Hello,

We build robot cells for handling and welding jobs in metalworking shops. We want our own six-axis industrial robot arm in place of bought ones, 300 a year. It stands on the cell's floor. Our control cabinet stands beside it and runs on 400 V three-phase.

It must carry 20 kg, gripper included, at 1,680 mm from the base axis to the wrist centre. The load's centre of mass can lie 100 mm ahead of the tool face and 50 mm to the side. The base has to swing at least 140° each way from the front, at 90°/s or more. We need ±0.1 mm repeatability. The tool needs one 8 mm air line at 6 bar and one signal lead.

Our steel bed plates are 16 mm thick and already tapped: eight M16 holes on a 490 mm circle, at 49, 113, 126 and 150° to each side of the front. Grippers use the bolt pattern of ISO 9409-1-80-6-M8 and centre in its 50 mm recess.

The hoist on site takes 300 kg. If the power fails, the arm must hold its load. If the control fails at full speed, an overrun of the base or shoulder axis must not break a main part. The halls are dry, with grinding dust, and nobody washes the robot down.

The works cost should stay under 11,000 euro without the cabinet. The maker is a general machine shop with a jobbing foundry nearby. Most of its mills travel only 500 mm across, and all patterns and jigs together may cost 60,000 euro.

Please send us a design with your reasoning, and tell us plainly where it falls short.

Kind regards

# The design

**What 20 kg at full stretch asks of each axis**

The worst pose is the arm level and stretched. The load then hangs 1,743 mm from the shoulder (691 plus the diagonal of 122 and 1,045): 20 × 9.81 × 1.743 = 342 N m. The arm's own parts add about 560 N m by estimated masses, so the shoulder, J2, holds about 900. The elbow, J3, holds about 315.

At the wrist the load's centre lies 260 mm from the bend axis, J5. That is 51 N m, and about 55 with the hand's own weight. A size 20 strain-wave unit, rated 34, fails here. A size 25, rated 63, holds. The tool's roll axis, J6, sees 20 × 9.81 × 0.05 = 10 N m, so a size 20 serves there.

**Keeping weight off the forearm**

The bend and roll motors could sit at the wrist. Their 5.9 kg would add 46 N m at J3 and thicken the part that reaches into fixtures. I put all three wrist motors at the elbow, where they straddle J3 from 72 mm ahead to 118 mm behind. The price is two concentric shafts through the forearm.

The links are 691 and 790 mm, with the shoulder 190 ahead of the base axis and the forearm 122 above J3. That gives 190 + 691 + 799.4 = 1,680.4 mm.

**A base that turns with its cables inside**

With a motor on the base axis, J1, the cables would have to wrap round the column. At a radius of 170 mm, a 310° sweep takes 920 mm of slack. A hollow cycloidal reducer with the motor beside it leaves room for a fixed tube of 52 bore, and the 590 mm of harness between two clips is to take the twist. At 155° that is 263° a metre, which the makers of leads and hose must confirm.

A 24-tooth pinion drives a 90-tooth wheel ahead of the 36.75 to 1 reducer, 138 to 1 in all. The 9.5 N m motor gives 1,309 N m before losses, so the reducer's 980 is the limit. Tooth play of 0.16 mm at the wheel's 90 mm radius becomes 0.08 mm at full reach, out of a band of 0.2. The reducers' own lost motion comes on top and has still to be summed.

**Shoulder and elbow**

J2 and J3 each have a motor in line with a 121 to 1 cycloidal reducer. J2's motor gives 14.3 × 121 = 1,730 N m before losses, and I rate the axis at 1,380. A spring balancer would relieve it, but 900 is already inside the rating, so the balancer is only cost. J3 is rated 412.

One lower arm on the near side leaves the far side free for motors. A fork would need a second arm and two more bored hubs. The single arm stands about 150 mm beside the forearm's plane, so the 71 kg beyond it twist it with about 105 N m. An open channel would wind up, so the arm is a closed box, 83 deep with 8 mm walls. At J2's peak of 3,920 N m the 130 mm waist bends at about 37 MPa (W about 106,000 mm³), against a yield of 165. A blow on the rear buffer brings at most 52 kN × 212 mm, or 104 MPa.

**Hanging and driving the wrist**

The forearm rolls (J4) at its root. A crossed roller bearing of 80 × 120 × 16 carries it, so the strain-wave unit mostly just turns it. The tilt is 230 N m at rest and an estimated 750 at J3's peak; the bearing allows 2,080. A spacer faced to a measured height sets the two rings level and keeps thrust out of the unit.

Belts of 1 to 1 drive J4 and the J5 shaft. A tube of 25 turns J5 through mitre gears, and a 10 mm rod inside it turns J6. In the hand, a short toothed belt carries the J6 drive forward. Spur gears would also do it, but they need cutting, hardening and their own grease room. The cost target decides for the belt.

**Eight castings, and most of the rest from bar and sheet**

Permanent dies would swallow the tooling money at 300 a year. Weldments would need long fixture hours for curved, closed boxes. So base, J1 ring, turret, lower arm, elbow housing, forearm tube, wrist body and tilting housing are sand castings. This asks for draft, 3 mm of stock on machined faces and core openings.

Base and ring are grey iron and the turret is ductile iron, since weight there loads no lifting axis. Everything cast beyond J2 is A356 aluminium, tempered T6. The foot is 536 wide, more than the mills travel, so it is faced in two halves.

Round parts are turned: 6061 where its strength is enough, C45 for highly loaded hubs and journals, case-hardening steel for J1's two gears. Sheet covers and brackets are laser-cut. Motors, reducers, bearings, mitre gears, belts, seals and connectors are bought.

**When an axis overruns**

Urethane buffers catch J1 and J2. The J1 blow is estimated at 335 J against a buffer rated 400, and J2's rear blow at 575 J against 700. Both take the motor as off. One still driving J2 at its peak adds up to 740 J (3,920 × 0.04 / 0.212), so switches must cut both motors before the buffers are met. The rear lug on the arm takes about 52 kN at 23.5 mm from its root. With a section of 41 × 38.6 mm that is about 120 MPa, but the 3 mm radius at the root raises it locally by half or more, past the 165 yield. Radius or section must grow. The J1 stop blade is meant to be sacrificed: blade, screws and buffer are renewed after such a blow.

**Cables, air and signals**

Power and encoder leads enter by two sockets at the rear of the base, and rise through J1. Those for J3 to J6 cross J2 in an outside conduit to the elbow. A clamp there grips each line. Hose and signal lead run on along the forearm, with a loop beside the collar for its half turns. A cell on a small board keeps the encoders' turn counts when the cabinet is off; it comes out on its own cover.

**Building and servicing it**

Base and ring come first. The turret, with J1's gearing inside, is lowered on by two M12 eye bolts and bolted from below. Then follow the lower arm, the elbow, and the forearm as a bench-built unit. The elbow belts are looped over their driven pulleys before the motors go in from behind. The J4 and J5 motors slide to tighten them, and a hatch lets a fitter see and measure both. The wrist belt slides on from the side before its pulleys get their outer flanges.

**Check against the brief**

- Payload, 20 kg with its offset: static torques are within ratings at J2 (900 of 1,380), J3 (315 of 412), J5 (55 of 63), J4 with the wrist bent square (the same 55 of 63) and J6 (10 of 34). The motion cycle is to be tested.
- Reach: met, at 1,680.4 mm. The lower arm's hubs are bored 691 mm apart, since 690 would leave the wrist centre 0.6 mm short.
- Base swing: met, 155° each way against 140°.
- Base speed: 90°/s needs 2,070 rpm, just above the motor's rated 2,000 or so, and the 110°/s that I aim for needs 2,530. A servo motor can pass its rated speed in such swings: at 2,070 rpm its 2 kW still give 9.2 N m, and 9.2 × 138 = 1,270 N m before losses, above the reducer's 980. The supplier must state the motor's top speed. To be tested.
- Repeatability: to be tested.
- Bed plate: met. The eight holes match, and M16 × 40 bolts use the full 16 mm.
- Tool face: pattern and recess met, with six M8 on 80 mm and 50 mm across. The rim is 108, wider than the standard's 100, so a tool that centres on the outside won't fit.
- Air and signal: missed. Both end at the wrist body, short of J5 and J6, so as drawn the cell would have to lead them on to the tool. The air also passes a 5 mm drilling there. Hose and signal lead must run on in a loop past J5 and J6 to the tool flange, bypassing that drilling; its length has to be worked out and may limit J6's turn.
- Hoist, 300 kg: estimated at 230 to 255 kg, to be weighed.
- Supply: met on the arm's side, as all six motors are 400 V types. Their drives belong in your cabinet.
- Power failure: every motor has a brake. J2's must hold 900 / 121 = 7.4 N m before friction, to be confirmed with the supplier.
- Overrun: open until the arm's rear lug has a stronger root and the cut-off switches are in. The turret's lugs, the front stop and J1 are to be worked out and tested.
- Dust: the gearing is sealed, but I claim no protection class. To be tested.
- Works cost and tooling: not costed, so neither 11,000 nor 60,000 euro is shown to hold. Parts, patterns and jigs must be priced before release. Sand patterns, the wrist belt and bought drives serve both limits.

Weak spots:

- J3 to J6 have no buffers; only the controller limits them. A runaway elbow could throw its 20 kg, so J3 must get buffered stops too, sized once its blow is worked out.
- The conduit bends to about 90 mm across J2, tighter than three times its 42 mm diameter, so it will wear first. It holds 400 V leads, so its loop must widen to bends of 126 mm, or to the maker's limit for moving conduit if that is larger; the room that takes has to be worked out.
- The J6 rod whirls at an estimated 6,000 rpm against 4,560 in use, which needs a running test.

The model that follows still lacks five changes: the air and signal loop to the tool, J3's stops, the conduit's wider loop, the rear lug's stronger root and the cut-off switches. The last four hold up its release, since people could be hurt; the first must follow before the first delivery.

design.py (build123d, millimetres) builds the pieces and their assembly, and ends with product, the parts list, where each made piece names the folder of its shop programs. Its other words: bodies: what moves as one, the first standing still; joins: how the copies of a body hold; joints: a tree, each at 0 in the pose drawn; couples: gears, screws, belts and cables; cables: drawn only; order: each copy with the way it comes from, and how far; show: about six seconds of the product at work; stands: false if it is held, hung or bolted down; mounted: what a wall, door or bench holds; hosted: borne by the machine named in part_of; part_of: the larger machine; yearly: how many are made in a year; spec: the ratings, loads, sizes and flows of such a product; drives: what moves each axis; tools: tool points with their payload. Part 1 of 6:

FILE: design.py
"""Six-axis industrial robot arm: 20 kg payload, 1680 mm to the wrist centre, three wrist motors behind the elbow."""

from functools import cache
from math import acos, atan2, cos, degrees, hypot, pi, radians, sin, sqrt, tan
from typing import NamedTuple

from build123d import *


# ---------------------------------------------------------------- axes and pose
BED = 16  # the cell's steel bed plate, which the floor bolts go into; it belongs to the cell and is left out
SHOULDER_X, SHOULDER_Z = 190, 490  # J2, from J1 and from the foot's underside
ARM_LENGTH = 691  # J2 to J3
ELBOW_OFFSET = 122  # J3 to the forearm's axis
FOREARM_LENGTH = 790  # J3 to the wrist centre, along the forearm
FLANGE_REACH = 155  # wrist centre to the tool face
SWING, ARM_LEAN, FOREARM_RISE = 87, 51, 20  # J1 from the base's front, the arm back from upright, the forearm above level

# ---------------------------------------------------------------- shop sizes
STOCK, PAD_STOCK = 3, 2  # on cast faces that are machined, and on small pads
DRAFT = 2
CORE_DRAFT = 1  # on the long walls that cores give; their short walls are drawn without
SLIP = 0.04  # a pilot is this much under its H7 bore
MILLED_SLIP = 0.2  # the same, where one of the two is milled
REGISTER = 0.02  # a reducer's H7 register, at the middle of its band
GRIP = 0.02  # a bearing's M7 seat, or a pin's hole, is this much under size
TIGHT = 0.01  # a bearing's k5 journal is this much over size
EASE, FLOAT = 0.02, 0.5  # a bearing ring that slides has this much play across, and along its axis
LEAD = 0.5  # lead-in chamfer
BREAK, MOUTH_BREAK = 0.5, 0.25  # chamfers on cut edges that a hand meets, and on counterbores, where a piece isn't tumbled
POINT = 140  # drill point
PITCH = {3: 0.5, 4: 0.7, 5: 0.8, 6: 1, 8: 1.25, 10: 1.5, 12: 1.75, 16: 2}
CLEARANCE = {3: 3.4, 4: 4.5, 5: 5.5, 6: 6.6, 8: 9, 10: 11, 12: 13.5, 16: 18}
HEAD = {3: 5.5, 4: 7, 5: 8.5, 6: 10, 8: 13, 10: 16, 12: 18, 16: 24}  # ISO 4762
COUNTERBORE = {3: 6.5, 4: 7.8, 5: 10, 6: 11, 8: 14, 10: 17.5, 12: 20, 16: 26}
UP = (Align.CENTER, Align.CENTER, Align.MIN)


# ---------------------------------------------------------------- frames, patterns and holes
def polar(radius, angle):
    return radius * cos(radians(angle)), radius * sin(radians(angle))


def ring(circle, count, start=0, centre=(0, 0)):
    """Even spots on a bolt circle."""
    return tuple((centre[0] + x, centre[1] + y) for x, y in (polar(circle / 2, start + 360 * k / count) for k in range(count)))


def clusters(radius, middle, angles, centre=(0, 0)):
    """The same group of spots three times round, between a cycloidal reducer's cranks."""
    return tuple((centre[0] + x, centre[1] + y) for x, y in (polar(radius, middle + 120 * k + a) for k in range(3) for a in angles))


def facing(way, at):
    """The plane whose normal is that axis, at that coordinate. Its x and y are the other two axes, in order; y runs backwards for +Y, -Z and -X."""
    normal = {"X": Vector(1, 0, 0), "Y": Vector(0, 1, 0), "Z": Vector(0, 0, 1)}[way[1]]
    return Plane(normal * at, (0, 1, 0) if way[1] == "X" else (1, 0, 0), normal if way[0] == "+" else -normal)


def radial(radius, angle, z):
    """The plane that touches a cylinder about z at that angle and station."""
    return Plane((*polar(radius, angle), z), (0, 0, 1), (*polar(1, angle), 0))


def flipped(spots):
    return tuple((x, -y) for x, y in spots)


class Holes(NamedTuple):
    """A set of like holes that enter a face: plain, reamed or tapped, with or without a counterbore."""

    face: Plane
    spots: tuple
    d: float
    depth: float
    pitch: float = 0
    through: bool = False
    sunk: tuple = (0, 0)  # counterbore, across and deep
    reamed: bool = False
    tip: int = POINT
    edge: float = 0  # chamfer at its mouth

    @property
    def mouths(self):
        return [self.face.location * Pos(x, y) for x, y in self.spots]

    @property
    def seats(self):
        return [mouth * Pos(0, 0, -self.sunk[1]) for mouth in self.mouths]

    @property
    def drill_d(self):
        return round(self.d - self.pitch + 0.01, 1) if self.pitch else round(self.d - 0.2, 1) if self.reamed else self.d

    @property
    def drill_depth(self):
        return self.depth if self.through else self.depth + (2 * self.pitch if self.pitch else 1.5 if self.reamed else 0)

    @property
    def point(self):
        return self.drill_d / 2 / tan(radians(self.tip / 2))

    @property
    def threads(self):
        ends = [(m.position, (m * Pos(0, 0, -self.depth)).position) for m in self.mouths]
        return [{"male": False, "d": self.d, "pitch": self.pitch, "from": list(a), "to": list(b)} for a, b in ends]


def tapped(face, spots, d, depth, pitch=0, **more):
    return Holes(face, spots, d, depth, pitch or PITCH[d], **more)


def clear(face, spots, screw, depth, sunk=0):
    return Holes(face, spots, CLEARANCE[screw], depth, through=True, sunk=(COUNTERBORE[screw], sunk) if sunk else (0, 0))


DOWEL, DOWEL_SUNK = (4, 10), 5  # one dowel clocks each round flange
# Beside a close pilot it is a diamond pin: its head (g6) over the two lands and toward the pilot, a land's width, and the undercut's length
DIAMOND_HEAD, DIAMOND_NARROW, DIAMOND_LAND, DIAMOND_UNDERCUT = 3.99, 3, 1.2, 0.5


def doweled(way, at, radius, through=0):
    """The holes for the dowel at the top of a round joint: the one that it is pressed into, which faces that way, and the other piece's."""
    back = {"+": "-", "-": "+"}[way[0]] + way[1]
    spot = lambda side: ((0, radius if side[0] == "+" else -radius),)
    return Holes(facing(way, at), spot(way), DOWEL[0] - GRIP, DOWEL_SUNK + 1, reamed=True), Holes(facing(back, at), spot(back), DOWEL[0], through or DOWEL_SUNK + 1, through=bool(through), reamed=True)


SLOT_TRAVEL = 1  # a dowel's slot is this much longer than wide


class DowelSlot(NamedTuple):
    """A dowel's hole, drawn out toward the joint's other dowel: it locates across that line, and gives along it."""

    hole: Holes
    toward: tuple

    @property
    def wide(self):
        return self.hole.d + SLIP

    @property
    def frame(self):
        """At its mouth, with x along the slot."""
        (x, y), (u, v) = self.hole.spots[0], self.toward
        return Plane(self.hole.mouths[0] * Rot(0, 0, degrees(atan2(v - y, u - x))))


def mill_slot(slot):
    with BuildSketch() as outline:
        SlotCenterToCenter(SLOT_TRAVEL, slot.wide)
    cut(prism(outline.sketch, slot.frame, -slot.hole.depth, 0))


def drill(*sets, above=0):
    """Cuts sets of holes in the part that is being built; above: how far metal may stand over their face."""
    for holes in sets:
        across, deep = holes.sunk
        wide = across or holes.d
        steps = [(0, above), (wide + 2 * holes.edge, above), (wide, -holes.edge)] if holes.edge else [(0, above), (wide, above)]
        steps += [(across, -deep), (holes.d, -deep)] if across else []
        steps += [(holes.d, -holes.depth)]
        if holes.drill_depth > holes.depth:
            steps += [(holes.drill_d, -holes.depth), (holes.drill_d, -holes.drill_depth)]
        tool = turned(steps + [(0, -holes.drill_depth - (0 if holes.through else holes.point))])
        with Locations(*holes.mouths):
            add(tool, mode=Mode.SUBTRACT)


# ---------------------------------------------------------------- sections and outlines
def corners(profile):
    """A half section (diameter, z, edge) as (radius, z, arc): an edge over 0 is a chamfer, under 0 a radius; arc is signed, for the side that ends there."""
    points, out = [Vector(p[0] / 2, p[1]) for p in profile], []
    for k, (here, given) in enumerate(zip(points, profile)):
        edge = given[2] if len(given) > 2 else 0
        back, on = (points[k - 1] - here).normalized(), (points[(k + 1) % len(points)] - here).normalized()
        cut = edge if edge >= 0 else -edge / tan(radians(back.get_angle(on) / 2))
        a, b = here + back * cut, here + on * cut
        out += [(a.X, a.Y, 0), (b.X, b.Y, 0 if edge > 0 else edge * (1 if back.cross(on).Z < 0 else -1))] if edge else [(a.X, a.Y, 0)]
    return out


def section(profile):
    nodes = corners(profile)
    with BuildSketch(Plane.XZ) as half:
        with BuildLine():
            for a, b in zip([nodes[-1], *nodes], nodes):
                RadiusArc(a[:2], b[:2], b[2]) if b[2] else Line(a[:2], b[:2])
        make_face()
    return half.sketch


def turned(profile, plane=Plane.XY):
    """A half section revolved about the plane's normal."""
    with BuildPart() as solid:
        revolve(section(profile), Axis.Z)
    return plane.location * solid.part


def disc(d, low, high, plane=Plane.XY, at=(0, 0)):
    return turned([(0, low), (d, low), (d, high), (0, high)], plane.shift_origin(plane.from_local_coords(at)))


def tapered(sketch, plane, height, draft=DRAFT, edge=0):
    """A flat outline drawn out of a plane with draft; a negative height goes against the normal; edge rounds the far rim."""
    with BuildPart() as solid:
        extrude(sketch, abs(height), dir=(0, 0, 1), taper=draft)
        if edge:
            fillet(solid.faces().sort_by(Axis.Z)[-1].edges(), edge)
        if height < 0:
            mirror(about=Plane.XY, mode=Mode.REPLACE)
    return plane.location * solid.part


def belted(*circles):
    """The outline that a belt would make round circles (x, y, radius), listed anticlockwise."""
    turn = []
    for (x, y, r), (u, v, q) in zip(circles, [*circles[1:], circles[0]]):
        turn.append(degrees(atan2(v - y, u - x) - acos((r - q) / hypot(u - x, v - y))))
    on = lambda c, a: Vector(c[:2]) + Vector(polar(c[2], a))
    with BuildSketch() as outline:
        with BuildLine():
            for k, circle in enumerate(circles):
                sweep_angle = (turn[k] - turn[k - 1]) % 360
                ThreePointArc(on(circle, turn[k - 1]), on(circle, turn[k - 1] + sweep_angle / 2), on(circle, turn[k]))
                Line(on(circle, turn[k]), on(circles[(k + 1) % len(circles)], turn[k]))
        make_face()
    return outline.sketch


def rounded(points):
    """A polygon (x, y, corner radius), anticlockwise."""
    with BuildSketch() as outline:
        Polygon(*[p[:2] for p in points], align=None)
        for x, y, radius in (p for p in points if len(p) > 2):
            fillet(outline.vertices().sort_by_distance((x, y, 0))[0], radius)
    return outline.sketch


def prism(sketch, plane, low, high):
    with BuildPart() as solid:
        extrude(Pos(0, 0, low) * sketch, high - low, dir=(0, 0, 1))
    return plane.location * solid.part


def involute(module, teeth, thinning, count=4):
    """One flank from root to tip, as (radius, half the tooth's angle in degrees); 20 degrees of pressure."""
    pitch = module * teeth / 2
    base, root, tip = pitch * cos(radians(20)), pitch - 1.25 * module, pitch + module
    unwound = lambda r: tan(acos(min(1, base / r))) - acos(min(1, base / r))
    radii = [root + (tip - root) * k / count for k in range(count + 1)]
    return [(r, degrees((pi * module / 2 - thinning) / 2 / pitch + unwound(pitch) - unwound(r))) for r in radii]


NEAR, FAR, AHEAD = facing("-Y", 0), facing("+Y", 0), facing("+X", 0)
TURRET_AT = Pos(0, 0, BED)
BASE_AT = TURRET_AT * Rot(0, 0, -SWING)
ARM_AT = TURRET_AT * Plane((SHOULDER_X, 0, SHOULDER_Z), (-sin(radians(ARM_LEAN)), 0, cos(radians(ARM_LEAN))), (0, -1, 0)).location
ELBOW = (ARM_AT * Pos(ARM_LENGTH, 0, 0)).position
FORE_AT = Pos(ELBOW) * Rot(0, -FOREARM_RISE, 0) * Pos(0, 0, ELBOW_OFFSET)  # x along the forearm from J3, z above its axis
WRIST_AT = FORE_AT * Pos(FOREARM_LENGTH, 0, 0)
FORE_AXIS, WRIST_AXIS = FORE_AT * AHEAD.location, WRIST_AT * AHEAD.location  # for round pieces: z along the forearm
WRIST_NEAR, WRIST_FAR = WRIST_AT * NEAR.location, WRIST_AT * FAR.location  # for round pieces: z along the bend axis


class Plug(NamedTuple):
    thread: int
    d: int
    long: int
    entry: float  # for its lead
    high: int  # of its socket's axis, over the motor's side


POWER_PLUG, ENCODER_PLUG, HEAVY_PLUG = Plug(15, 19, 58, 8.4, 13), Plug(15, 19, 46, 8.4, 13), Plug(23, 27, 78, 9.4, 18)  # the last, for J1 and J2


class Servo(NamedTuple):
    name: str
    frame: int
    length: int
    flange: int
    pilot: int
    pilot_high: int
    circle: int
    screw: int
    shaft: int
    shaft_long: int
    key: int
    sockets: tuple  # power and encoder socket, across the side face
    grams: int
    plugs: tuple = POWER_PLUG, ENCODER_PLUG

    @property
    def bolts(self):
        return clear(facing("-Z", -self.flange), ring(self.circle, 4, 45), self.screw, self.flange)


MAIN_SERVO = Servo("AC servo motor 130 frame, 400 V, 2 kW, 9.5 N m, peak 28.6 N m, 24 V brake, 17-bit absolute encoder, PTC thermal protector, with oil seal", 130, 290, 12, 110, 6, 145, 8, 22, 55, 6, (-22, 22), 11500, (HEAVY_PLUG, ENCODER_PLUG))
SHOULDER_SERVO = MAIN_SERVO._replace(name="AC servo motor 130 frame, 400 V, 3 kW, 14.3 N m, peak 43 N m, 24 V brake, 17-bit absolute encoder, PTC thermal protector, with oil seal", length=325, grams=14500)
ELBOW_SERVO = Servo("AC servo motor 130 frame, 400 V, 1.3 kW, 5 N m, peak 15 N m, 24 V brake, 17-bit absolute encoder, PTC thermal protector, with oil seal", 130, 215, 12, 110, 6, 145, 8, 22, 55, 6, (-22, 22), 7500)
WRIST_SERVO = Servo("AC servo motor 80 frame, 400 V, 0.75 kW, 2.4 N m, peak 7.2 N m, 24 V brake, 17-bit absolute encoder, PTC thermal protector", 80, 190, 8, 70, 3, 90, 6, 19, 35, 6, (15, -14), 3300)
ROLL_SERVO = Servo("AC servo motor 80 frame, 400 V, 0.4 kW, 1.3 N m, peak 3.8 N m, 24 V brake, 17-bit absolute encoder, PTC thermal protector", 80, 178, 8, 70, 3, 90, 6, 14, 30, 5, (18, -4), 2600)
SERVO_CAP, SERVO_SEAM, SOCKET_FROM_REAR = 30, 0.6, 38
SHAFT_SCREW, SHAFT_SCREW_DEPTH = 6, 18  # in the motor shaft's end


class Cycloid(NamedTuple):
    """A two-stage cycloidal reducer: the carrier's face is z = 0 and the body lies below it."""

    name: str
    ratio: float
    face: int
    body: int
    flange: int
    flange_from: int
    flange_thick: int
    length: int
    circle: int
    count: int
    screw: int
    crank: int  # radius of the three cranks
    planet: int  # radius of their spur wheels
    rows: tuple  # carrier bolts: radius, angles in a cluster, thread
    grams: int

    @property
    def bolts(self):
        return clear(facing("+Z", -self.flange_from), ring(self.circle, self.count, 180 / self.count), self.screw, self.flange_thick)

    @property
    def taps(self):
        return [tapped(facing("+Z", 0), clusters(r, 0, angles), d, 2 * d) for r, angles, d in self.rows]


J1_UNIT = Cycloid("cycloidal reducer 100C, hollow, 36.75 to 1, 980 N m", 36.75, 170, 199, 250, 24, 22, 70, 233, 14, 10, 0, 0, ((71, (-45, -15, 15, 45), 12),), 19500)
J2_UNIT = Cycloid("cycloidal reducer 160E, 121 to 1, 1568 N m", 121, 204, 240, 280, 48, 25, 104, 260, 16, 10, 50, 37, ((88, tuple(13.5 * (k - 2.5) for k in range(6)), 10), (67, (-10, 10), 12)), 26400)
J3_UNIT = Cycloid("cycloidal reducer 40E, 121 to 1, 412 N m", 121, 135, 160, 190, 32, 20, 76, 175, 16, 8, 30, 19, ((51, tuple(19 * (k - 1.5) for k in range(4)), 8), (34, (-14, 14), 8)), 9300)
CARRIER_PROUD, PLANET_TOP, PLANET_WIDE, INPUT_HUB_D = 4, 8, 12, 36  # the cycloid discs and pins are left undrawn


class Wave(NamedTuple):
    """A hollow strain wave unit: its flange seats on z = 0, the output looks up, the input end down."""

    name: str
    ratio: int
    flange: int
    flange_thick: int
    circle: int
    screw: int
    body: int
    depth: float
    output_z: int
    input_z: float
    bore: int
    shaft: int
    output: int
    output_circle: int
    output_count: int
    input: int
    input_circle: float
    grams: tuple

    @property
    def bolts(self):
        return Holes(facing("+Z", self.flange_thick), ring(self.circle, 12), self.screw + 0.5, self.flange_thick, through=True)

    @property
    def output_taps(self):
        return Holes(facing("+Z", self.output_z), ring(self.output_circle, self.output_count), 4, 6, PITCH[4], through=True)

    @property
    def input_taps(self):
        return Holes(facing("-Z", self.input_z), ring(self.input_circle, 6), 3, 4.5, PITCH[3], through=True)


WAVE_25 = Wave("strain wave reducer, hollow unit 25, 80 to 1, 63 N m, bore 29", 80, 115, 9, 102, 4, 90, 27.5, 21, -33.5, 29, 35, 76, 57, 12, 42, 35.5, (1428, 420, 200))  # J4 and J5
WAVE_20 = Wave("strain wave reducer, hollow unit 20, 80 to 1, 34 N m, bore 21", 80, 95, 8, 84, 3, 74, 25.5, 19, -31.5, 21, 26, 62, 46, 8, 34, 27.5, (938, 276, 120))  # J6
WAVE_RECESS, WAVE_PILOT = 5, (0.9, 0.2)  # each unit's output has a centring recess, so much over its input shaft and 1 deep; the spigot that enters it, long and chamfer
WHEEL_BEARING, COLLAR_BEARING, CHEEK_BEARING = (80, 100, 10), (80, 120, 16), (60, 78, 10)  # bore, outside, width
ROLLER_CIRCLE, ROLLER_D = 99, 6.1  # of the collar's crossed rollers
REAR_BEARING, FRONT_BEARING, CROSS_BEARING, ROD_BEARING, NEEDLE = (20, 32, 7), (20, 42, 12), (10, 22, 6), (8, 19, 6), (10, 14, 12)
IDLER_BEARING, WAVE_SPRING = (10, 19, 5), (25, 31.8, 2)
CIRCLIP_THICK, CIRCLIP_BACK, CIRCLIP_LUG, CIRCLIP_EYE, CIRCLIP_GAP = 1.75, 4.1, 5.9, 2.5, 7.1  # DIN 472, 42 x 1.75, as fitted behind the front bearing
CIRCLIP_GROOVE, FRONT_SHIM = (44.5, 1.85), (30, 42, 1)  # its groove, across and wide; the DIN 988 shim, picked to leave the outer ring no end play
TUBE_SEAL, COLLAR_SEAL, CROSS_SEAL = (60, 80, 8), (90, 110, 8), (10, 19, 7)  # shaft, outside, width
CORD, GROOVE_WIDE, GROOVE_DEEP, FACE_GROOVE_WIDE = 2, 2.65, 1.6, 2.5  # O-rings
GREASE_PLUG, CASE_PLUG, WINDOW_PLUG, AIR_PLUG = (10, 1, 8, 14, 3, 5), (8, 1, 8, 12, 3, 4), (30, 1.5, 12, 36, 4, 17), (9.728, 0.907, 8, 14, 3, 5)  # DIN 908: thread, pitch, length, collar, its height, key
# The end stops take 20 kg at full reach and speed, with the motor off and its rotor's energy counted. Each is a urethane buffer between a steel foot and a steel cap
# A buffer's rating is for one such blow, which crushes its urethane by nearly two thirds; it is then renewed, and at J1 the blade and its screws with it.
BUFFER_D, BUFFER_FOOT, BUFFER_CAP, BUFFER_STUD, OVERRUN = 40, 2, 6, (8, 10), 1  # a buffer is met so many degrees past its axis's range
J1_BUFFER_LONG, J2_BUFFER_LONG = 42, 68
J1_RANGE, J2_RANGE = 155, (-65, 140)  # each way from the base's front; forward from upright
HARNESS_D, HARNESS_CLIP, POST_STUD = 35, (15, 2.8, 2, 8.5), (6, 10)  # P-clip: wide, band and liner, legs, screw from the bundle
CLIP_REACH = HARNESS_D / 2 + HARNESS_CLIP[3]

# ---------------------------------------------------------------- base; x is its front
FOOT_R, FOOT_THICK, EAR_X, EAR_R = 268, 25, 232, 62
BASE_TOP, NECK_D, BASE_BORE = 205, 326, 256
BELL = [(0, 20), (418, 20), (414, 47, -14), (362, 66, -60), (332, 112, -260), (NECK_D, BASE_TOP + STOCK), (0, BASE_TOP + STOCK)]
BELL_ROOM = [(0, -STOCK), (400, -STOCK), (396, 40, -10), (346, 60, -60), (315, 110, -260), (310, 182, -8), (BASE_BORE - 2 * STOCK, 186), (BASE_BORE - 2 * STOCK, BASE_TOP + STOCK), (0, BASE_TOP + STOCK)]
BOX_X, BOX_WIDE, BOX_TOP = -228, 196, 195  # connector box
BOX_WINDOW, BOX_MIDDLE, BOX_FACE_LOW, BOX_PROUD = (176, 116), 104, -74, STOCK + 4  # the last, how far its cast wall stands before its face
FLOOR_CIRCLE, FLOOR_ANGLES, DOWEL_CIRCLE = 490, (49, 113, 126, 150), 456  # those behind the neck
FLOOR_BOLTS = clear(facing("+Z", FOOT_THICK), tuple(polar(FLOOR_CIRCLE / 2, s * a) for a in FLOOR_ANGLES for s in (1, -1)), 16, FOOT_THICK, 1)
FLOOR_DOWELS = Holes(facing("+Z", FOOT_THICK), tuple(polar(DOWEL_CIRCLE / 2, a) for a in (-90, 0, 90)), 12, FOOT_THICK, through=True, reamed=True, edge=BREAK)
RING_SPOTS = ring(302, 24, 7.5)
BASE_TOOLING = Holes(facing("+Z", BASE_TOP), ring(276, 4, 45), 8.5, 22, through=True)  # to bolt it down for machining
BASE_RING_TAPS = tapped(facing("+Z", BASE_TOP), RING_SPOTS, 10, 21)
STOP_X, STOP_THICK, STOP_LONG = 184, 16, 66  # the blade that meets the J1 buffers, in the middle of their caps
STOP_WIDE, STOP_FLANGE, STOP_SPOTS = 40, (112, 19), (-47, -31, 31, 47)  # its flange hands a buffer's blow on to four screws of class 12.9
BLOCK_X, BLOCK_SEAT, BLOCK_TOP, BLOCK_SPOTS, BLOCK_PASS = (-226, -170), BOX_TOP - 2, 238, ((-212, -13), (-212, 13)), 80  # the wedge on the box that holds both buffers
J1_BUFFER_Z, J1_ZERO_X, BLOCK_DOWEL = 216, -178, (10, 30)
BLOCK_TAPS, BLOCK_BOLTS = tapped(facing("+Z", BLOCK_SEAT), BLOCK_SPOTS, 12, 22), clear(facing("+Z", BLOCK_TOP), BLOCK_SPOTS, 12, BLOCK_TOP - BLOCK_SEAT, 13)
BASE_DOWEL = Holes(BLOCK_TAPS.face, ((J1_ZERO_X, 0),), BLOCK_DOWEL[0] - GRIP, BLOCK_DOWEL[1] / 2 + 1, reamed=True)
BLOCK_ZERO = Holes(BLOCK_BOLTS.face, BASE_DOWEL.spots, BLOCK_DOWEL[0], BLOCK_TOP - BLOCK_SEAT, through=True, reamed=True)  # the dowel below, and above it the gauge pin from the turret's tab
BLOCK_FACES = [Plane(Rot(0, 0, side * (J1_RANGE + OVERRUN)) * Pos(STOP_X, side * (STOP_WIDE / 2 + J1_BUFFER_LONG), J1_BUFFER_Z) * Rot(side * 90, 0, 0)) for side in (1, -1)]
J1_BUFFER_TAPS = [tapped(face, ((0, 0),), BUFFER_STUD[0], BUFFER_STUD[1] + 2) for face in BLOCK_FACES]
PLATE, PLATE_THICK = (194, 144), 4
PLATE_SPOTS = tuple((u, v) for u in (-85, 0, 85) for v in (-65, 65))
BOX_FACE = Plane((BOX_X, 0, BOX_MIDDLE), (0, -1, 0), (-1, 0, 0))
BOX_TAPS = tapped(BOX_FACE, PLATE_SPOTS, 5, 11)
SOCKET_SPOTS, SOCKET_CUTS, SOCKET_WIDE = ((-33, 34), (-33, -34)), ((86, 36), (66, 36)), 43  # heavy-duty sizes 16B and 10B, 58 wide over a hood's lever
SOCKET_BOLTS = [clear(facing("+Z", 5), tuple((u * (long + 17) / 2, v * 16) for u in (-1, 1) for v in (-1, 1)), 4, 5) for long, wide in SOCKET_CUTS]
SOCKET_TAPS = tapped(facing("+Z", PLATE_THICK), tuple((x + u, y + v) for (x, y), bolts in zip(SOCKET_SPOTS, SOCKET_BOLTS) for u, v in bolts.spots), 4, PLATE_THICK, through=True)
UNION_SPOT, UNION_D, EARTH_SPOT, TOOTHED_WASHER, TERMINAL = (34, -47), 14, (66, -46), (6.4, 11, 0.7), (1, 13, 11)  # the terminal's thickness, its barrel's place and height
EARTH_LUG, EARTH_LUG_R, EARTH_LUG_DEEP = (14, -47), 9, (20, 42)  # cast in the window
BASE_EARTH = tapped(BOX_FACE.offset(-EARTH_LUG_DEEP[0]), (EARTH_LUG,), 6, 12, sunk=(20, 1.5))
BOARD, BOARD_THICK, BOARD_SPOT, BOARD_STANDOFF = (50, 68), 1.6, (57, 12), 8
BOARD_PLUG, CELL_AT, CELL_PEGS, PEG_D = (17, -12), (-8, 26), ((6, -2.75), (-6, -49.25)), 2.64  # the cell holder's plus pin, and its pegs from there
BOARD_HOLES = tuple((u * 21, v * 30) for u in (-1, 1) for v in (-1, 1))
CELL_COVER, CELL_WINDOW, CELL_COVER_SPOTS = (62, 92), (54, 72), tuple((u * 22, v * 41) for u in (-1, 1) for v in (-1, 1))  # the board comes out on a cover of its own
CELL_COVER_TAPS = tapped(facing("+Z", PLATE_THICK), tuple((BOARD_SPOT[0] + u, BOARD_SPOT[1] + v) for u, v in CELL_COVER_SPOTS), 4, PLATE_THICK, through=True)
STANDOFF_TAPS = tapped(facing("-Z", 0), BOARD_HOLES, 3, PLATE_THICK, through=True)

# ---------------------------------------------------------------- J1; heights above the foot's underside
RING_SEAT, RING_TOP, RING_UNDER, CARRIER_Z, RING_POCKET = 222, 261, 207, 226, 18
RING_D = 318
POCKET_MOUTH = sqrt(RING_D**2 - RING_POCKET**2) / 2  # where a bolt pocket's flanks meet the rim
GUIDE_D, GUIDE_BORE, GUIDE_TOP, GUIDE_FLANGE = 60, 52, 352, 4  # cable tube
SUMP_D, SUMP_Z, DRAIN_RADIUS, DRAIN_ANGLE, DRAIN_Z = 110, CARRIER_Z - 2, 50, 120, 213.5  # old grease leaves under the carrier, by a plug in the ring's rim
RING_PROFILE = [(GUIDE_D, RING_UNDER, LEAD), (232, RING_UNDER), (232, 199), (BASE_BORE - MILLED_SLIP, 199, 1), (BASE_BORE - MILLED_SLIP, BASE_TOP), (328, BASE_TOP, 1), (328, RING_SEAT, 1), (RING_D, RING_SEAT),
                (RING_D, RING_TOP, 1.5), (268, RING_TOP, 1), (268, CARRIER_Z + 2), (J1_UNIT.face, CARRIER_Z + 2, LEAD), (J1_UNIT.face, CARRIER_Z), (SUMP_D, CARRIER_Z), (SUMP_D, SUMP_Z), (GUIDE_D, SUMP_Z, LEAD)]
RING_BOLTS = clear(facing("+Z", RING_SEAT), RING_SPOTS, 10, RING_SEAT - BASE_TOP)
CARRIER_BOLTS = clear(facing("-Z", RING_UNDER), J1_UNIT.taps[0].spots, 12, CARRIER_Z - RING_UNDER)
J1_DRAIN = tapped(radial(RING_PROFILE[5][0] / 2, DRAIN_ANGLE, DRAIN_Z), ((0, 0),), GREASE_PLUG[0], 10, GREASE_PLUG[1])
DRAIN_STEP = 80  # the long way is drilled in two steps
DRAIN_WAYS = (Holes(J1_DRAIN.face, ((0, 0),), J1_DRAIN.drill_d, DRAIN_STEP), Holes(J1_DRAIN.face.offset(-DRAIN_STEP), ((0, 0),), 8, RING_PROFILE[5][0] / 2 - DRAIN_STEP - DRAIN_RADIUS + 3, tip=118),
              Holes(facing("+Z", SUMP_Z), (polar(DRAIN_RADIUS, DRAIN_ANGLE),), 6, SUMP_Z - DRAIN_Z))
BASE_POST, BASE_POST_TAP = 60, tapped(facing("-Z", RING_UNDER), ((-100, CLIP_REACH),), POST_STUD[0], POST_STUD[1] + 2)  # the harness is clipped here, and again over the tube
GUIDE_SPOTS = ring(74, 4, 45)
GUIDE_TAPS = tapped(facing("-Z", RING_UNDER), GUIDE_SPOTS, 5, 10)
GUIDE_BOLTS = clear(facing("-Z", RING_UNDER - GUIDE_FLANGE), GUIDE_SPOTS, 5, GUIDE_FLANGE)
GUIDE_PROFILE = [(GUIDE_BORE, RING_UNDER - GUIDE_FLANGE, 1.5), (88, RING_UNDER - GUIDE_FLANGE, LEAD), (88, RING_UNDER, LEAD), (GUIDE_D - SLIP, RING_UNDER), (GUIDE_D - SLIP, GUIDE_TOP - 4),
                 (GUIDE_D - 3, GUIDE_TOP), (GUIDE_BORE, GUIDE_TOP, 1)]
GUIDE_GROOVE, CARRIER_SEAL_D = 215, 118  # O-rings round the tube, and under the carrier inside its bolts
BUSH_PROFILE = [(44, -12, 1), (GUIDE_BORE + 0.1, -12, 1), (GUIDE_BORE + 0.1, 0), (58, 0, LEAD), (58, 5, LEAD), (44, 5, -5)]  # lines each mouth of the tube
MODULE, WHEEL_TEETH, PINION_TEETH, BACKLASH = 2, 90, 24, 0.08
J1_CENTRES = MODULE * (WHEEL_TEETH + PINION_TEETH) / 2
SLEEVE_TOP, SLEEVE_FLANGE, SLEEVE_BORE, SLEEVE_SPOTS = 308, 110, 64, ring(96, 6)  # the J1 reducer's input
WHEEL_HUB, WHEEL_HUB_LOW, WHEEL_LOW, WHEEL_TOP, WHEEL_BEARING_Z, SEAL_Z = 130, 300, 306, 326, 329, 340
WHEEL_JOURNAL = WHEEL_BEARING[0] + TIGHT
WHEEL_PROFILE = [(SLEEVE_BORE, SLEEVE_TOP, LEAD), (SLEEVE_FLANGE, SLEEVE_TOP), (SLEEVE_FLANGE, WHEEL_HUB_LOW, LEAD), (WHEEL_HUB, WHEEL_HUB_LOW, LEAD), (WHEEL_HUB, WHEEL_LOW), (MODULE * (WHEEL_TEETH + 2), WHEEL_LOW, LEAD), (MODULE * (WHEEL_TEETH + 2), WHEEL_TOP, LEAD),
                 (85, WHEEL_TOP), (85, WHEEL_BEARING_Z), (WHEEL_JOURNAL, WHEEL_BEARING_Z), (WHEEL_JOURNAL, WHEEL_BEARING_Z + WHEEL_BEARING[2] - 1, 1), (SLEEVE_BORE, WHEEL_BEARING_Z + WHEEL_BEARING[2] - 1, LEAD)]
WHEEL_BOLTS = clear(facing("+Z", WHEEL_TOP), SLEEVE_SPOTS, 5, WHEEL_TOP - SLEEVE_TOP, 7)
J1_MOTOR_Z, WASHER_D, WASHER_THICK, WASHER_ROOM = 385, 27, 4, 28
PINION_FROM, PINION_TEETH_FROM, PINION_END, PINION_SEAT = MAIN_SERVO.pilot_high + 1, 57, 80, MAIN_SERVO.shaft_long + 1  # from the motor's flange
PINION_PROFILE = [(MAIN_SERVO.shaft, PINION_FROM, LEAD), (38, PINION_FROM, 1), (38, PINION_TEETH_FROM), (MODULE * (PINION_TEETH + 2), PINION_TEETH_FROM, LEAD), (MODULE * (PINION_TEETH + 2), PINION_END, 1),
                  (WASHER_ROOM, PINION_END, LEAD), (WASHER_ROOM, PINION_SEAT), (MAIN_SERVO.shaft, PINION_SEAT, LEAD)]
WASHER_PROFILE = [(CLEARANCE[SHAFT_SCREW], 0), (WASHER_D, 0, LEAD), (WASHER_D, WASHER_THICK, LEAD), (CLEARANCE[SHAFT_SCREW], WASHER_THICK)]
KEYWAY_DEEP = 2.8  # DIN 6885, for keys of 6

# ---------------------------------------------------------------- turret; depths are along y, the near side negative
TURRET_Z, TURRET_D, TURRET_WALL, J1_SEAT = 266, 320, 10, CARRIER_Z + J1_UNIT.flange_from + J1_UNIT.flange_thick
DECK = [(0, TURRET_Z - STOCK), (TURRET_D, TURRET_Z - STOCK), (TURRET_D, 313, -5), (286, 318, -10), (214, 339, -20), (116, 342, -5), (106, 353, -4), (0, 353)]  # the blends between deck, arch and drum are sharp
GEAR_ROOM = [(0, TURRET_Z - STOCK), (246, TURRET_Z - STOCK), (246, J1_SEAT - STOCK), (J1_UNIT.body - 2 * STOCK, J1_SEAT - STOCK), (J1_UNIT.body - 2 * STOCK - 2, 329, -2), (94, 329), (94, 336), (74, 336), (74, 345), (66, 345), (66, 354), (0, 354)]
SKIRT_ROOM = [(266, TURRET_Z - 2 * STOCK), (300, TURRET_Z - 2 * STOCK), (298, 305, -5), (268, 305, -5)]
TURRET_BORES = ((256, J1_SEAT), (J1_UNIT.body + REGISTER, 297), (WHEEL_BEARING[1], WHEEL_BEARING_Z + WHEEL_BEARING[2] + FLOAT), (TUBE_SEAL[1], SEAL_Z + TUBE_SEAL[2]))  # across, and the height of the floor; the bearing slides in its H7 seat
TURRET_FLAT = 153  # the disc's near side is cut back
CHEEK_NEAR, CHEEK_FAR, DRUM_R = -62, 8, 147  # depths
ARCH = [(-151, 300), (60, 300), (60, TURRET_Z - STOCK), (192, TURRET_Z - STOCK), (212, 303, 12), (273, 322, 8), (262, 372), (SHOULDER_X, 600), (60, 596, 200), (-88, 524, 130), (-117, 420, 300), (-126, 358, 60)]
ARCH_ROOM = [(-137, 322), (SHOULDER_X, 322, 10), (SHOULDER_X, 590), (62, 586, 190), (-80, 517, 120), (-107, 418, 290), (-116, 356, 70)]  # it ends under J2, so that the drum stands on a solid nose
WINDOW = [(-58, 343, 8), (76, 343, 8), (76, 436, 40), (-64, 438, 52)]
NOSE = ((-55, 40, 190, 326), (-119, 40, 104, 311))  # depth, from x, to x, top
TAB = [(-193, 273, 3), (-150, 271), (-150, 291), (-193, 289, 3)]
TAB_HALF, TAB_HOLE = 17, Holes(facing("+Z", 290), BASE_DOWEL.spots, BLOCK_DOWEL[0], 19, through=True, reamed=True)
J2_FACE, J3_FACE = 143, 148  # the carriers' faces, from the forearm's plane
J2_SEAT = -(J2_FACE - J2_UNIT.flange_from - J2_UNIT.flange_thick)
J2_FLOOR, J2_MOTOR_Y, MOTOR_BOSS = -27, -12, (11, 9)  # bosses keep the motor's tapped holes out of the grease: radius, height
SHOULDER = (SHOULDER_X, SHOULDER_Z)
J2_TAPS = tapped(facing("-Y", J2_SEAT), ring(J2_UNIT.circle, J2_UNIT.count, 180 / J2_UNIT.count, SHOULDER), J2_UNIT.screw, 18)
J2_MOTOR_TAPS = tapped(facing("+Y", J2_MOTOR_Y), flipped(ring(MAIN_SERVO.circle, 4, 45, SHOULDER)), 8, 15)
J1_TAPS = tapped(facing("-Z", J1_SEAT), J1_UNIT.bolts.spots, J1_UNIT.screw, 16)
DRUM_TOOLING = Holes(J2_TAPS.face, J2_TAPS.spots[::2], J2_TAPS.drill_d, J2_MOTOR_Y + STOCK - J2_SEAT, through=True)  # to bolt it down for machining
DECK_TOOLING = Holes(facing("-Z", TURRET_Z), tuple((u * 105, v * 94) for u in (-1, 1) for v in (-1, 1)), 8.5, 58, through=True)  # to bolt it down for machining
J1_PAD, J1_PAD_LOW, PINION_ROOM = 138, 345, 62
J1_MOTOR_TAPS = tapped(facing("+Z", J1_MOTOR_Z), ring(MAIN_SERVO.circle, 4, 45, (0, J1_CENTRES)), 8, 16)
TURRET_POST, TURRET_POST_TAP = 25, tapped(facing("-Y", J1_CENTRES - J1_PAD / 2), ((-CLIP_REACH, 372),), POST_STUD[0], POST_STUD[1] + 3, sunk=(14, 1))
STOP_TAPS = tapped(facing("-Z", TURRET_Z), tuple((STOP_X, v) for v in STOP_SPOTS), 8, 14)
STOP_BOLTS = clear(facing("-Y", -STOP_FLANGE[1]), tuple((u, 0) for u in STOP_SPOTS), 8, STOP_FLANGE[1])
STOP_BOSS = ((140, 194), 58, 306)  # x, y and top
# Two staggered lugs on the arm's back each hold a J2 buffer, the first the front one and the second the rear one
STRIKERS, STRIKER_END, J2_BUFFER_Z = (((150, 188), (20, 56)), ((192, 232), (-64, -26))), 68, 86  # x and y of each; their ends
J2_BUFFERS = (168, STRIKERS[0][1][0], -1), (212, STRIKERS[1][1][1], 1)  # x and y of each seat, and the way along y that its buffer looks
LUG_Y, LUG_BACKING, LUG_CLEAR = (-107, -104), 12, DRUM_R + 1  # the lugs that they meet, on the turret's nose and behind the arm, stand outside the drum
LUG_OUTLINES = [(128, 0), (178, 0, 3), (166, 14), (117, 78, 4), (94, 59)], [(196, 0, 2), (231, 0, 3), (222, 30, 6), (190, 30, 3)]  # along the face that is struck, and back from it
NOSE_STOP_TAPS = tapped(facing("-Y", LUG_Y[0]), ((178, 331), (203, 331)), 6, 21, sunk=(COUNTERBORE[6], 7))  # two screws close the holes for a stop that shortens the range of J2
CROWN, CROWN_Y, CROWN_Z = (152, 228), -66, 641  # boss on the drum
ZERO_TAPS = tapped(facing("+Z", CROWN_Z), ((SHOULDER_X - 24, -53), (SHOULDER_X + 24, -53)), 5, 9)
# The robot is craned by two M12 eye bolts, DIN 580, of 340 kg each, in the crown and in a boss on the arch. They come out before it runs, and are not drawn
# With the arm 10 degrees forward and the forearm folded down, its centre of mass lies between and below them. The turret alone hangs on them too.
LIFT_BOSS, LIFT_BOSS_Y, LIFT_BOSS_Z = (42, 78), -40, 606
LIFT_TAPS = tapped(facing("+Z", CROWN_Z), ((SHOULDER_X + 22, -18),), 12, 23), tapped(facing("+Z", LIFT_BOSS_Z), ((sum(LIFT_BOSS) / 2, LIFT_BOSS_Y / 2),), 12, 30, through=True)
ZERO_PLATE, ZERO_TAB, ZERO_EYE_Z, SHEET, BEND_R = (64, 22), (30, 22), 15, 3, 3
ZERO_D = 6  # a gauge pin goes through a reamed hole in each of two links when their axis stands at zero
CONDUIT_D, CONDUIT_BORE = 42, 36  # NW36, drawn without its corrugations
FITTING_CORNER, FITTING_BEND, FITTING_FLANGE = Vector(-18, -62, 388), 36, 22  # the conduit's elbow; x of its flange's face
FOOT_PAD, FOOT_PAD_Z, FOOT_FACED = ((20, 52), (-108, -58)), 344, 37
FOOT_TAPS = tapped(facing("+Z", FOOT_PAD_Z), ((42, -98), (42, -82)), 5, 9)
FITTING_SPOTS, FITTING_SQUARE = ring(68, 4, 45), 60
J1_GREASE = tapped(facing("+Y", J1_CENTRES + J1_PAD / 2), ((0, -360),), GREASE_PLUG[0], 20, GREASE_PLUG[1], through=True)
J1_VENT = J1_GREASE._replace(face=facing("-X", -J1_PAD / 2), spots=((J1_CENTRES, -360),))  # lets the air out while grease goes in
J2_GREASE = tapped(facing("+Y", J2_MOTOR_Y), ((SHOULDER_X, -SHOULDER_Z - 92),), GREASE_PLUG[0], J2_MOTOR_Y - J2_FLOOR, GREASE_PLUG[1], through=True)

# ---------------------------------------------------------------- lower arm; x from J2 to J3, z toward its outer face
ARM_HUBS, ARM_SIDES = (124, 82), (1150, 3200)  # radii of the hubs, and of the front and rear edge
ARM_FACE, ARM_PARTING, ARM_BACK, ARM_WALL, ARM_EDGE = 195, 150, 112, 8, 10  # depths and wall
RECESS_R, RECESS_FLOOR, RECESS_DRAFT = (103, 64), 173, 6
RELIEF_R, RELIEF_END, CARRIER_RECESS = (128, 100), 100, 2.5
CLUSTER_TURN = (-58, -60)  # where each hub's three groups of bolts stand
HUBS = ((0, J2_UNIT, J2_FACE), (ARM_LENGTH, J3_UNIT, J3_FACE))
HUB_WASHERS = {8: (8.4, 15, 1.6), 10: (10.5, 18, 1.6), 12: (13, 20, 2)}  # ISO 7092, hardened; the preloads press on the casting with 210, 240 and 320 MPa
HUB_BOLTS = [[Holes(facing("+Z", RECESS_FLOOR), clusters(r, turn, angles, (x, 0)), CLEARANCE[d], RECESS_FLOOR - face, through=True, sunk=(HUB_WASHERS[d][1] + 0.5, d + 1 + HUB_WASHERS[d][2]), edge=MOUTH_BREAK) for r, angles, d in unit.rows]
             for (x, unit, face), turn in zip(HUBS, CLUSTER_TURN)]
J2_BUFFER_TAPS = [tapped(Plane((x, y, J2_BUFFER_Z), (1, 0, 0), (0, side, 0)), ((0, 0),), BUFFER_STUD[0], BUFFER_STUD[1] + 2) for x, y, side in J2_BUFFERS]
J2_ZERO_TURN, J3_ZERO_R, J3_ZERO_TURN = 15, 126, 20
ARM_ZEROS = (Holes(facing("-Z", STRIKER_END), flipped([polar(CROWN_Z + ZERO_EYE_Z - SHOULDER_Z, J2_ZERO_TURN)]), ZERO_D, 10, reamed=True),  # J2 so far forward of upright, J3 square to it
             Holes(facing("-Z", ARM_BACK), flipped(ring(2 * J3_ZERO_R, 1, 180 + J3_ZERO_TURN, (ARM_LENGTH, 0))), ZERO_D, ARM_WALL, through=True, reamed=True))
ARM_GREASE = [tapped(facing("+Z", RECESS_FLOOR), clusters(r, turn - 60, (0,), (x, 0))[k:k + 1], GREASE_PLUG[0], RECESS_FLOOR - face, GREASE_PLUG[1], through=True, sunk=(15, 4), edge=MOUTH_BREAK)
              for (x, unit, face), turn, r, k in zip(HUBS, CLUSTER_TURN, (68, 42), (0, 2))]  # over a crank; that of J3, behind the conduit
HOLDER_SPOTS, HOLDER_PAD, HOLDER_Z = ((254, 21), (564, 22)), (26, 84), 197
HOLDER, HOLDER_SCREWS, HOLDER_AXIS = (22, 82, 14), 68, 27  # wide, long, foot; height of the conduit's middle
HOLDER_TAPS = tapped(facing("+Z", HOLDER_Z), tuple((x, y + s * HOLDER_SCREWS / 2) for x, y in HOLDER_SPOTS for s in (-1, 1)), 6, 13)
HATCH, HATCH_LONG, HATCH_WIDE, HATCH_RIM, HATCH_Z, HATCH_THICK = (372, 13), 220, 52, 17, 110, 2  # two round core holes in the back, which leave the box shut between them
ARM_TOOLING = Holes(facing("+Z", HOLDER_Z), tuple((x, y + v) for x, y in HOLDER_SPOTS for v in (-20, 4)), 8.5, HOLDER_Z - HATCH_Z, through=True)  # to bolt it down for machining
HATCH_HOLES = ring(HATCH_LONG, 2)
HATCH_SPOTS = tuple((u * (HATCH_LONG / 2 + 17), v * 30) for u in (-1, 0, 1) for v in (-1, 1))
HATCH_FACE = Plane((*HATCH, HATCH_Z), (1, 0, 0), (0, 0, -1))
HATCH_TAPS = tapped(HATCH_FACE, HATCH_SPOTS, 5, ARM_BACK + ARM_WALL - HATCH_Z, through=True)
STRIKER_ROOT, STRIKER_SEAT_Z, STRIKER_FILLET = ARM_BACK + ARM_EDGE, HATCH_Z - 0.5, 3  # the strikers grow out of the side walls, and each milled seat ends in a radius

# ---------------------------------------------------------------- elbow; x along the forearm, z above its axis
J3_AT = (0, -ELBOW_OFFSET)
J3_SEAT = -(J3_FACE - J3_UNIT.flange_from - J3_UNIT.flange_thick)
J3_DRUM_R, J3_FLOOR, J3_MOTOR_Y, SIDE_Y, SIDE_BACK = 101, -60, -46, -90, -47  # depths
J3_PAD = ((-67, 67), (-205, -55))  # under the motor
PLATE_X, CASE_X, CASE_FRONT, ROOM_FRONT, SIDE_FRONT, ELBOW_FRONT = 72, 82, 159, 150, 164, 165
SIDE = [(-20, -100), (80, -190), (122, -172, 60), (SIDE_FRONT, -112, 70), (SIDE_FRONT, 72, 4), (112, 72, 10), (-24, -36)]
SIDE_CREASE, SIDE_BEVEL = ((60, -44), (168, 41)), 32  # the crease of the bevelled face, and its slope
SIDE_POCKETS = ([(108, -70, 8), (108, -160, 8), (156, -104, 12), (156, -70, 8)], [(92, -36, 6), (ROOM_FRONT - 8, -36, 6), (ROOM_FRONT - 8, 18, 6), (92, -22, 6)])
KEEL = [(84, -44), (84, -180), (92, -186, 3), (138, -156, 70), (SIDE_FRONT, -113, 6), (158, -80), (158, -44)]
KEEL_ROOM = [(70, -62), (70, -166), (92, -174, 3), (131, -148, 60), (154, -112, 6), (148, -80), (148, -62)]
BELT_CENTRES, CASE_R, CASE_ROOM_R, PLATE_SIDE, PLATE_NOTCH = 90, 57, 42, -45, 60
MOTOR_SPOTS = {"J6": (0, 0), "J4": (BELT_CENTRES, 0), "J5": (0, BELT_CENTRES)}  # the J4 motor lies on the far side

CASE_SLOPE = ((142, 148), (CASE_FRONT, 120))
COLLAR_D, COLLAR_PILOT, COLLAR_SPOTS = 168, 104, ring(156, 20, 9)
COLLAR_TAPS = tapped(facing("+X", ELBOW_FRONT), COLLAR_SPOTS, 5, 9.5)
COLLAR_DOWEL = doweled("+X", ELBOW_FRONT, hypot(*COLLAR_SPOTS[0]))[0]
CASE_TOOLING = tapped(facing("+X", CASE_FRONT), ((120, 0), (100, -26), (76, 60), (-20, 105)), CASE_PLUG[0], CASE_FRONT - ROOM_FRONT, CASE_PLUG[1], through=True, sunk=(13, 1))  # hold it for machining, and are then plugged
CASE_RIM = (CASE_R + CASE_ROOM_R) / 2
CASE_SPOTS = ((0, -CASE_RIM), (BELT_CENTRES, -CASE_RIM), (BELT_CENTRES + CASE_RIM, 0), (80, 80), (0, BELT_CENTRES + CASE_RIM), (-CASE_RIM, BELT_CENTRES))
CASE_TAPS = tapped(facing("-X", CASE_X), flipped(CASE_SPOTS), 5, 12)
CASE_PIN_SPOTS = flipped(((BELT_CENTRES / 2, -CASE_RIM), (-CASE_RIM / 2, BELT_CENTRES + 43)))
CASE_DOWELS = Holes(facing("-X", CASE_X), CASE_PIN_SPOTS, 5 - GRIP, 9, reamed=True)
J3_TAPS = tapped(facing("-Y", J3_SEAT), ring(J3_UNIT.circle, J3_UNIT.count, 180 / J3_UNIT.count, J3_AT), J3_UNIT.screw, 17)
ELBOW_TOOLING = Holes(J3_TAPS.face, tuple(J3_TAPS.spots[k] for k in (3, 4, 7, 8)), J3_TAPS.drill_d, SIDE_BACK - J3_SEAT, through=True)  # to bolt it down for machining
J3_MOTOR_TAPS = tapped(facing("+Y", J3_MOTOR_Y), flipped(ring(ELBOW_SERVO.circle, 4, 45, J3_AT)), 8, 15)
# A segment on the J3 reducer's rim spans three of its bolts: the outer two hold it
SEGMENT_R, SEGMENT_SPAN, SEGMENT_THICK, SEGMENT_SUNK, SEGMENT_PITCH = (81, 99), 62, 14, 9, 360 / J3_UNIT.count
SEGMENT_BOLTS = clear(facing("+Z", SEGMENT_THICK - SEGMENT_SUNK), tuple(polar(J3_UNIT.circle / 2, side * SEGMENT_PITCH) for side in (-1, 1)), J3_UNIT.screw, SEGMENT_THICK - SEGMENT_SUNK)
J3_GREASE = tapped(facing("+Y", J3_MOTOR_Y), ((0, ELBOW_OFFSET + 74),), GREASE_PLUG[0], J3_MOTOR_Y - J3_FLOOR, GREASE_PLUG[1], through=True)
ELBOW_ZERO_SPOT, ELBOW_ZERO_R = ring(2 * J3_ZERO_R, 1, J3_ZERO_TURN - 90, J3_AT)[0], 10  # on a rib of the drum
ELBOW_ZERO = Holes(facing("+Y", SIDE_BACK), flipped([ELBOW_ZERO_SPOT]), ZERO_D, SIDE_BACK - J3_SEAT, through=True, sunk=(10, 16), reamed=True)
BELT_WINDOW, BELT_HATCH, BELT_HATCH_X = (84, 40), (110, 52), 126  # in the far wall: both belts are guided on, seen and measured through it
BELT_HATCH_FACE = Plane(Rot(-45, 0, 0) * Pos(CASE_X - STOCK, 0, BELT_CENTRES * sqrt(0.5) + CASE_R) * Rot(0, CORE_DRAFT, 0) * Pos(BELT_HATCH_X - CASE_X + STOCK, 0, 0) * Rot(0, 0, 90))
BELT_HATCH_TAPS = tapped(BELT_HATCH_FACE, tuple((u * 49, v * 17) for u in (-1, 1) for v in (-1, 1)), 4, 8)
SHELF, SHELF_Y, SHELF_Z, SHELF_THICK = (143, 248), (-87, -57.6), 73, 6  # bracket of the conduit's end clamp
SHELF_SPOTS, TOP_HOLDER = ((153, -79), (153, -67)), (204, -68)
SHELF_TAPS = tapped(facing("+Z", SHELF_Z), SHELF_SPOTS, 6, 14)
SHELF_HOLDER_TAPS = tapped(facing("+Z", SHELF_Z + SHELF_THICK), tuple((TOP_HOLDER[0] + s * HOLDER_SCREWS / 2, TOP_HOLDER[1]) for s in (-1, 1)), 6, SHELF_THICK, through=True)
MOTOR_PLATE_FACE = facing("-Z", PLATE_X)
MOTOR_SHIFT, MOTOR_WASHER = 0.8, (5.3, 10, 1)  # the J4 and J5 motors slide this far on their M5 screws, to tighten their belts; the J6 motor is centred by its pilot
MOTOR_SEATS = {"J6": ROLL_SERVO.pilot, "J4": WRIST_SERVO.pilot + 2 * MOTOR_SHIFT, "J5": WRIST_SERVO.pilot + 2 * MOTOR_SHIFT}
MOTOR_PLATE_BOLTS = clear(MOTOR_PLATE_FACE, flipped(CASE_SPOTS), 5, CASE_X - PLATE_X)
MOTOR_PLATE_DOWEL = Holes(MOTOR_PLATE_FACE, CASE_PIN_SPOTS[:1], 5, CASE_X - PLATE_X, through=True, reamed=True)
MOTOR_PLATE_SLOT = DowelSlot(MOTOR_PLATE_DOWEL._replace(spots=CASE_PIN_SPOTS[1:]), CASE_PIN_SPOTS[0])
MOTOR_PLATE_TAPS = tapped(MOTOR_PLATE_FACE, flipped([p for c in MOTOR_SPOTS.values() for p in ring(WRIST_SERVO.circle, 4, 45, c)]), 5, CASE_X - PLATE_X, through=True)
# Three P-clips on posts hold the leads near their plugs: all eight on the belt case, those of J5 and J6 on the motor plate, and those of J3 behind the drum
LEAD_CLIPS, LEAD_POSTS = (23, 16, 14), (25, 25, 80)  # across each bundle; the length of each post
CASE_POST_TAP = tapped(BELT_HATCH_FACE, ((LEAD_CLIPS[0] / 2 + HARNESS_CLIP[3], BELT_HATCH_X - 91),), POST_STUD[0], CASE_R - CASE_ROOM_R + 1, through=True)
PLATE_POST_TAP = tapped(MOTOR_PLATE_FACE, ((56, -80),), POST_STUD[0], CASE_X - PLATE_X, through=True)
DRUM_POST_TAP = tapped(facing("+Y", SIDE_BACK), ((-76, 70),), POST_STUD[0], POST_STUD[1] + 2)


# ---------------------------------------------------------------- belts and pulleys
class Toothing(NamedTuple):
    pitch: int
    teeth: int
    land: float  # the pulley's rim lies this far inside the pitch line
    groove: float  # across
    deep: float
    back: float

    @property
    def pitch_r(self):
        return self.pitch * self.teeth / 2 / pi

    @property
    def outside(self):
        return round(2 * (self.pitch_r - self.land), 2)


HTD_5M, HTD_3M, BELT_WIDE, PULLEY_FACE, PULLEY_FLANGE = Toothing(5, 36, 0.57, 3.2, 2.2, 1.1), Toothing(3, 30, 0.38, 2, 1.28, 0.8), 9, 11, 63
J5_TRACK, J4_TRACK = 114, 137  # where each belt's track begins
J4_SEAT = 182
J4_INPUT = J4_SEAT + WAVE_25.input_z
J4_PULLEY_PROFILE = [(44, J4_TRACK, LEAD), (HTD_5M.outside, J4_TRACK, LEAD), (HTD_5M.outside, J4_TRACK + PULLEY_FACE), (PULLEY_FLANGE, J4_TRACK + PULLEY_FACE), (PULLEY_FLANGE, J4_INPUT + 4.5, LEAD),
                     (WAVE_25.input, J4_INPUT + 4.5, LEAD), (WAVE_25.input, J4_INPUT), (24, J4_INPUT), (24, J4_INPUT - 8), (44, J4_INPUT - 8)]
J4_PULLEY_BOLTS = clear(facing("-Z", J4_INPUT - 8), WAVE_25.input_taps.spots, 3, 8)
J5_PULLEY_END, J5_PULLEY_HUB, J5_PULLEY_SCREW, ROD_BEARING_Z = 135.5, 32, 131, J5_TRACK + 1.5
SHAFT_FROM = ROD_BEARING_Z + ROD_BEARING[2]  # the bend shaft's end shuts the roll rod's bearing in the pulley
J5_PULLEY_PROFILE = [(16, J5_TRACK, 0.3), (HTD_5M.outside, J5_TRACK, LEAD), (HTD_5M.outside, J5_TRACK + PULLEY_FACE), (PULLEY_FLANGE, J5_TRACK + PULLEY_FACE), (PULLEY_FLANGE, J5_TRACK + PULLEY_FACE + 2),
                     (J5_PULLEY_HUB, J5_TRACK + PULLEY_FACE + 2), (J5_PULLEY_HUB, J5_PULLEY_END, LEAD), (REAR_BEARING[0], J5_PULLEY_END, LEAD), (REAR_BEARING[0], SHAFT_FROM),
                     (ROD_BEARING[1] - GRIP / 2, SHAFT_FROM - 1), (ROD_BEARING[1] - GRIP / 2, ROD_BEARING_Z), (16, ROD_BEARING_Z)]
J5_PULLEY_TAP = tapped(Plane((-J5_PULLEY_HUB / 2, 0, J5_PULLEY_SCREW), (0, 1, 0), (-1, 0, 0)), ((0, 0),), 4, 7, through=True)
DRIVER_FROM, DRIVER_SEAT = WRIST_SERVO.pilot_high + 1, WRIST_SERVO.shaft_long + 1  # from the motor's flange


def driver_profile(track):
    start = track - PLATE_X
    return [(WRIST_SERVO.shaft, DRIVER_FROM, LEAD), (38, DRIVER_FROM, 1), (38, start - 2), (PULLEY_FLANGE, start - 2), (PULLEY_FLANGE, start), (HTD_5M.outside, start), (HTD_5M.outside, start + PULLEY_FACE, 2 * LEAD),
            (WASHER_ROOM, start + PULLEY_FACE, LEAD), (WASHER_ROOM, DRIVER_SEAT), (WRIST_SERVO.shaft, DRIVER_SEAT, LEAD)]


# ---------------------------------------------------------------- forearm; stations from J3
# The forearm hangs on a crossed roller bearing that allows 2080 N m of tilt: 230 at rest with 20 kg, 750 at the peak of J3. The J4 unit's own bearing takes about a quarter.
COLLAR_FLANGE, COLLAR_FACE, COLLAR_END, HOUSING_D, HOUSING_END, ROOT_FROM, ROOT_END, ROOT_D = 177, 194, 197, 140, 230, 231, 284, 138
J4_OUTPUT, COLLAR_BEARING_Z, REAR_BEARING_END, HUB_END, ROOT_FLOOR = J4_SEAT + WAVE_25.output_z, 209, 218, 239, 251
COLLAR_BEARING_END, RING_SHOULDERS, HUB_JOURNAL = COLLAR_BEARING_Z + COLLAR_BEARING[2], (91, 111), COLLAR_BEARING[0] - EASE / 2
NIP = 0.2  # the housing stands this far off the collar, and the root off the hub, so that their screws clamp the bearing's rings however narrow these come
HOUSING_FROM, SEAL_LIP, HOUSING_NOSE_D = COLLAR_FACE + NIP, (106, 2), 118  # the wall between bearing and seal, across and thick; the nose that holds the seal
COLLAR_SEAL_Z = COLLAR_BEARING_END + SEAL_LIP[1]
COLLAR_SEAL_END = COLLAR_SEAL_Z + COLLAR_SEAL[2]
SLEEVE_END = COLLAR_SEAL_END + 1
COLLAR_PROFILE = [(WAVE_25.body, 157, LEAD), (COLLAR_PILOT - MILLED_SLIP, 157, 1), (COLLAR_PILOT - MILLED_SLIP, ELBOW_FRONT), (COLLAR_D, ELBOW_FRONT, LEAD), (COLLAR_D, COLLAR_FLANGE, 1), (144, COLLAR_FLANGE), (144, COLLAR_END, 1),
                  (HOUSING_D, COLLAR_END, LEAD), (HOUSING_D, COLLAR_FACE), (WAVE_25.flange + 1, COLLAR_FACE, LEAD), (WAVE_25.flange + 1, J4_SEAT), (WAVE_25.body, J4_SEAT, LEAD)]
COLLAR_BOLTS = clear(facing("+Z", COLLAR_FLANGE), COLLAR_SPOTS, 5, COLLAR_FLANGE - ELBOW_FRONT)
COLLAR_DOWEL_HOLE = doweled("+Z", ELBOW_FRONT, hypot(*COLLAR_SPOTS[0]))[1]
J4_TAPS = tapped(facing("+Z", J4_SEAT), WAVE_25.bolts.spots, 4, 9)
HOUSING_SPOTS = ring(129, 12, 15)
HOUSING_TAPS, HOUSING_DOWEL = tapped(facing("+Z", COLLAR_FACE), HOUSING_SPOTS, 4, 10.5), doweled("+Z", COLLAR_FACE, hypot(*HOUSING_SPOTS[0]))
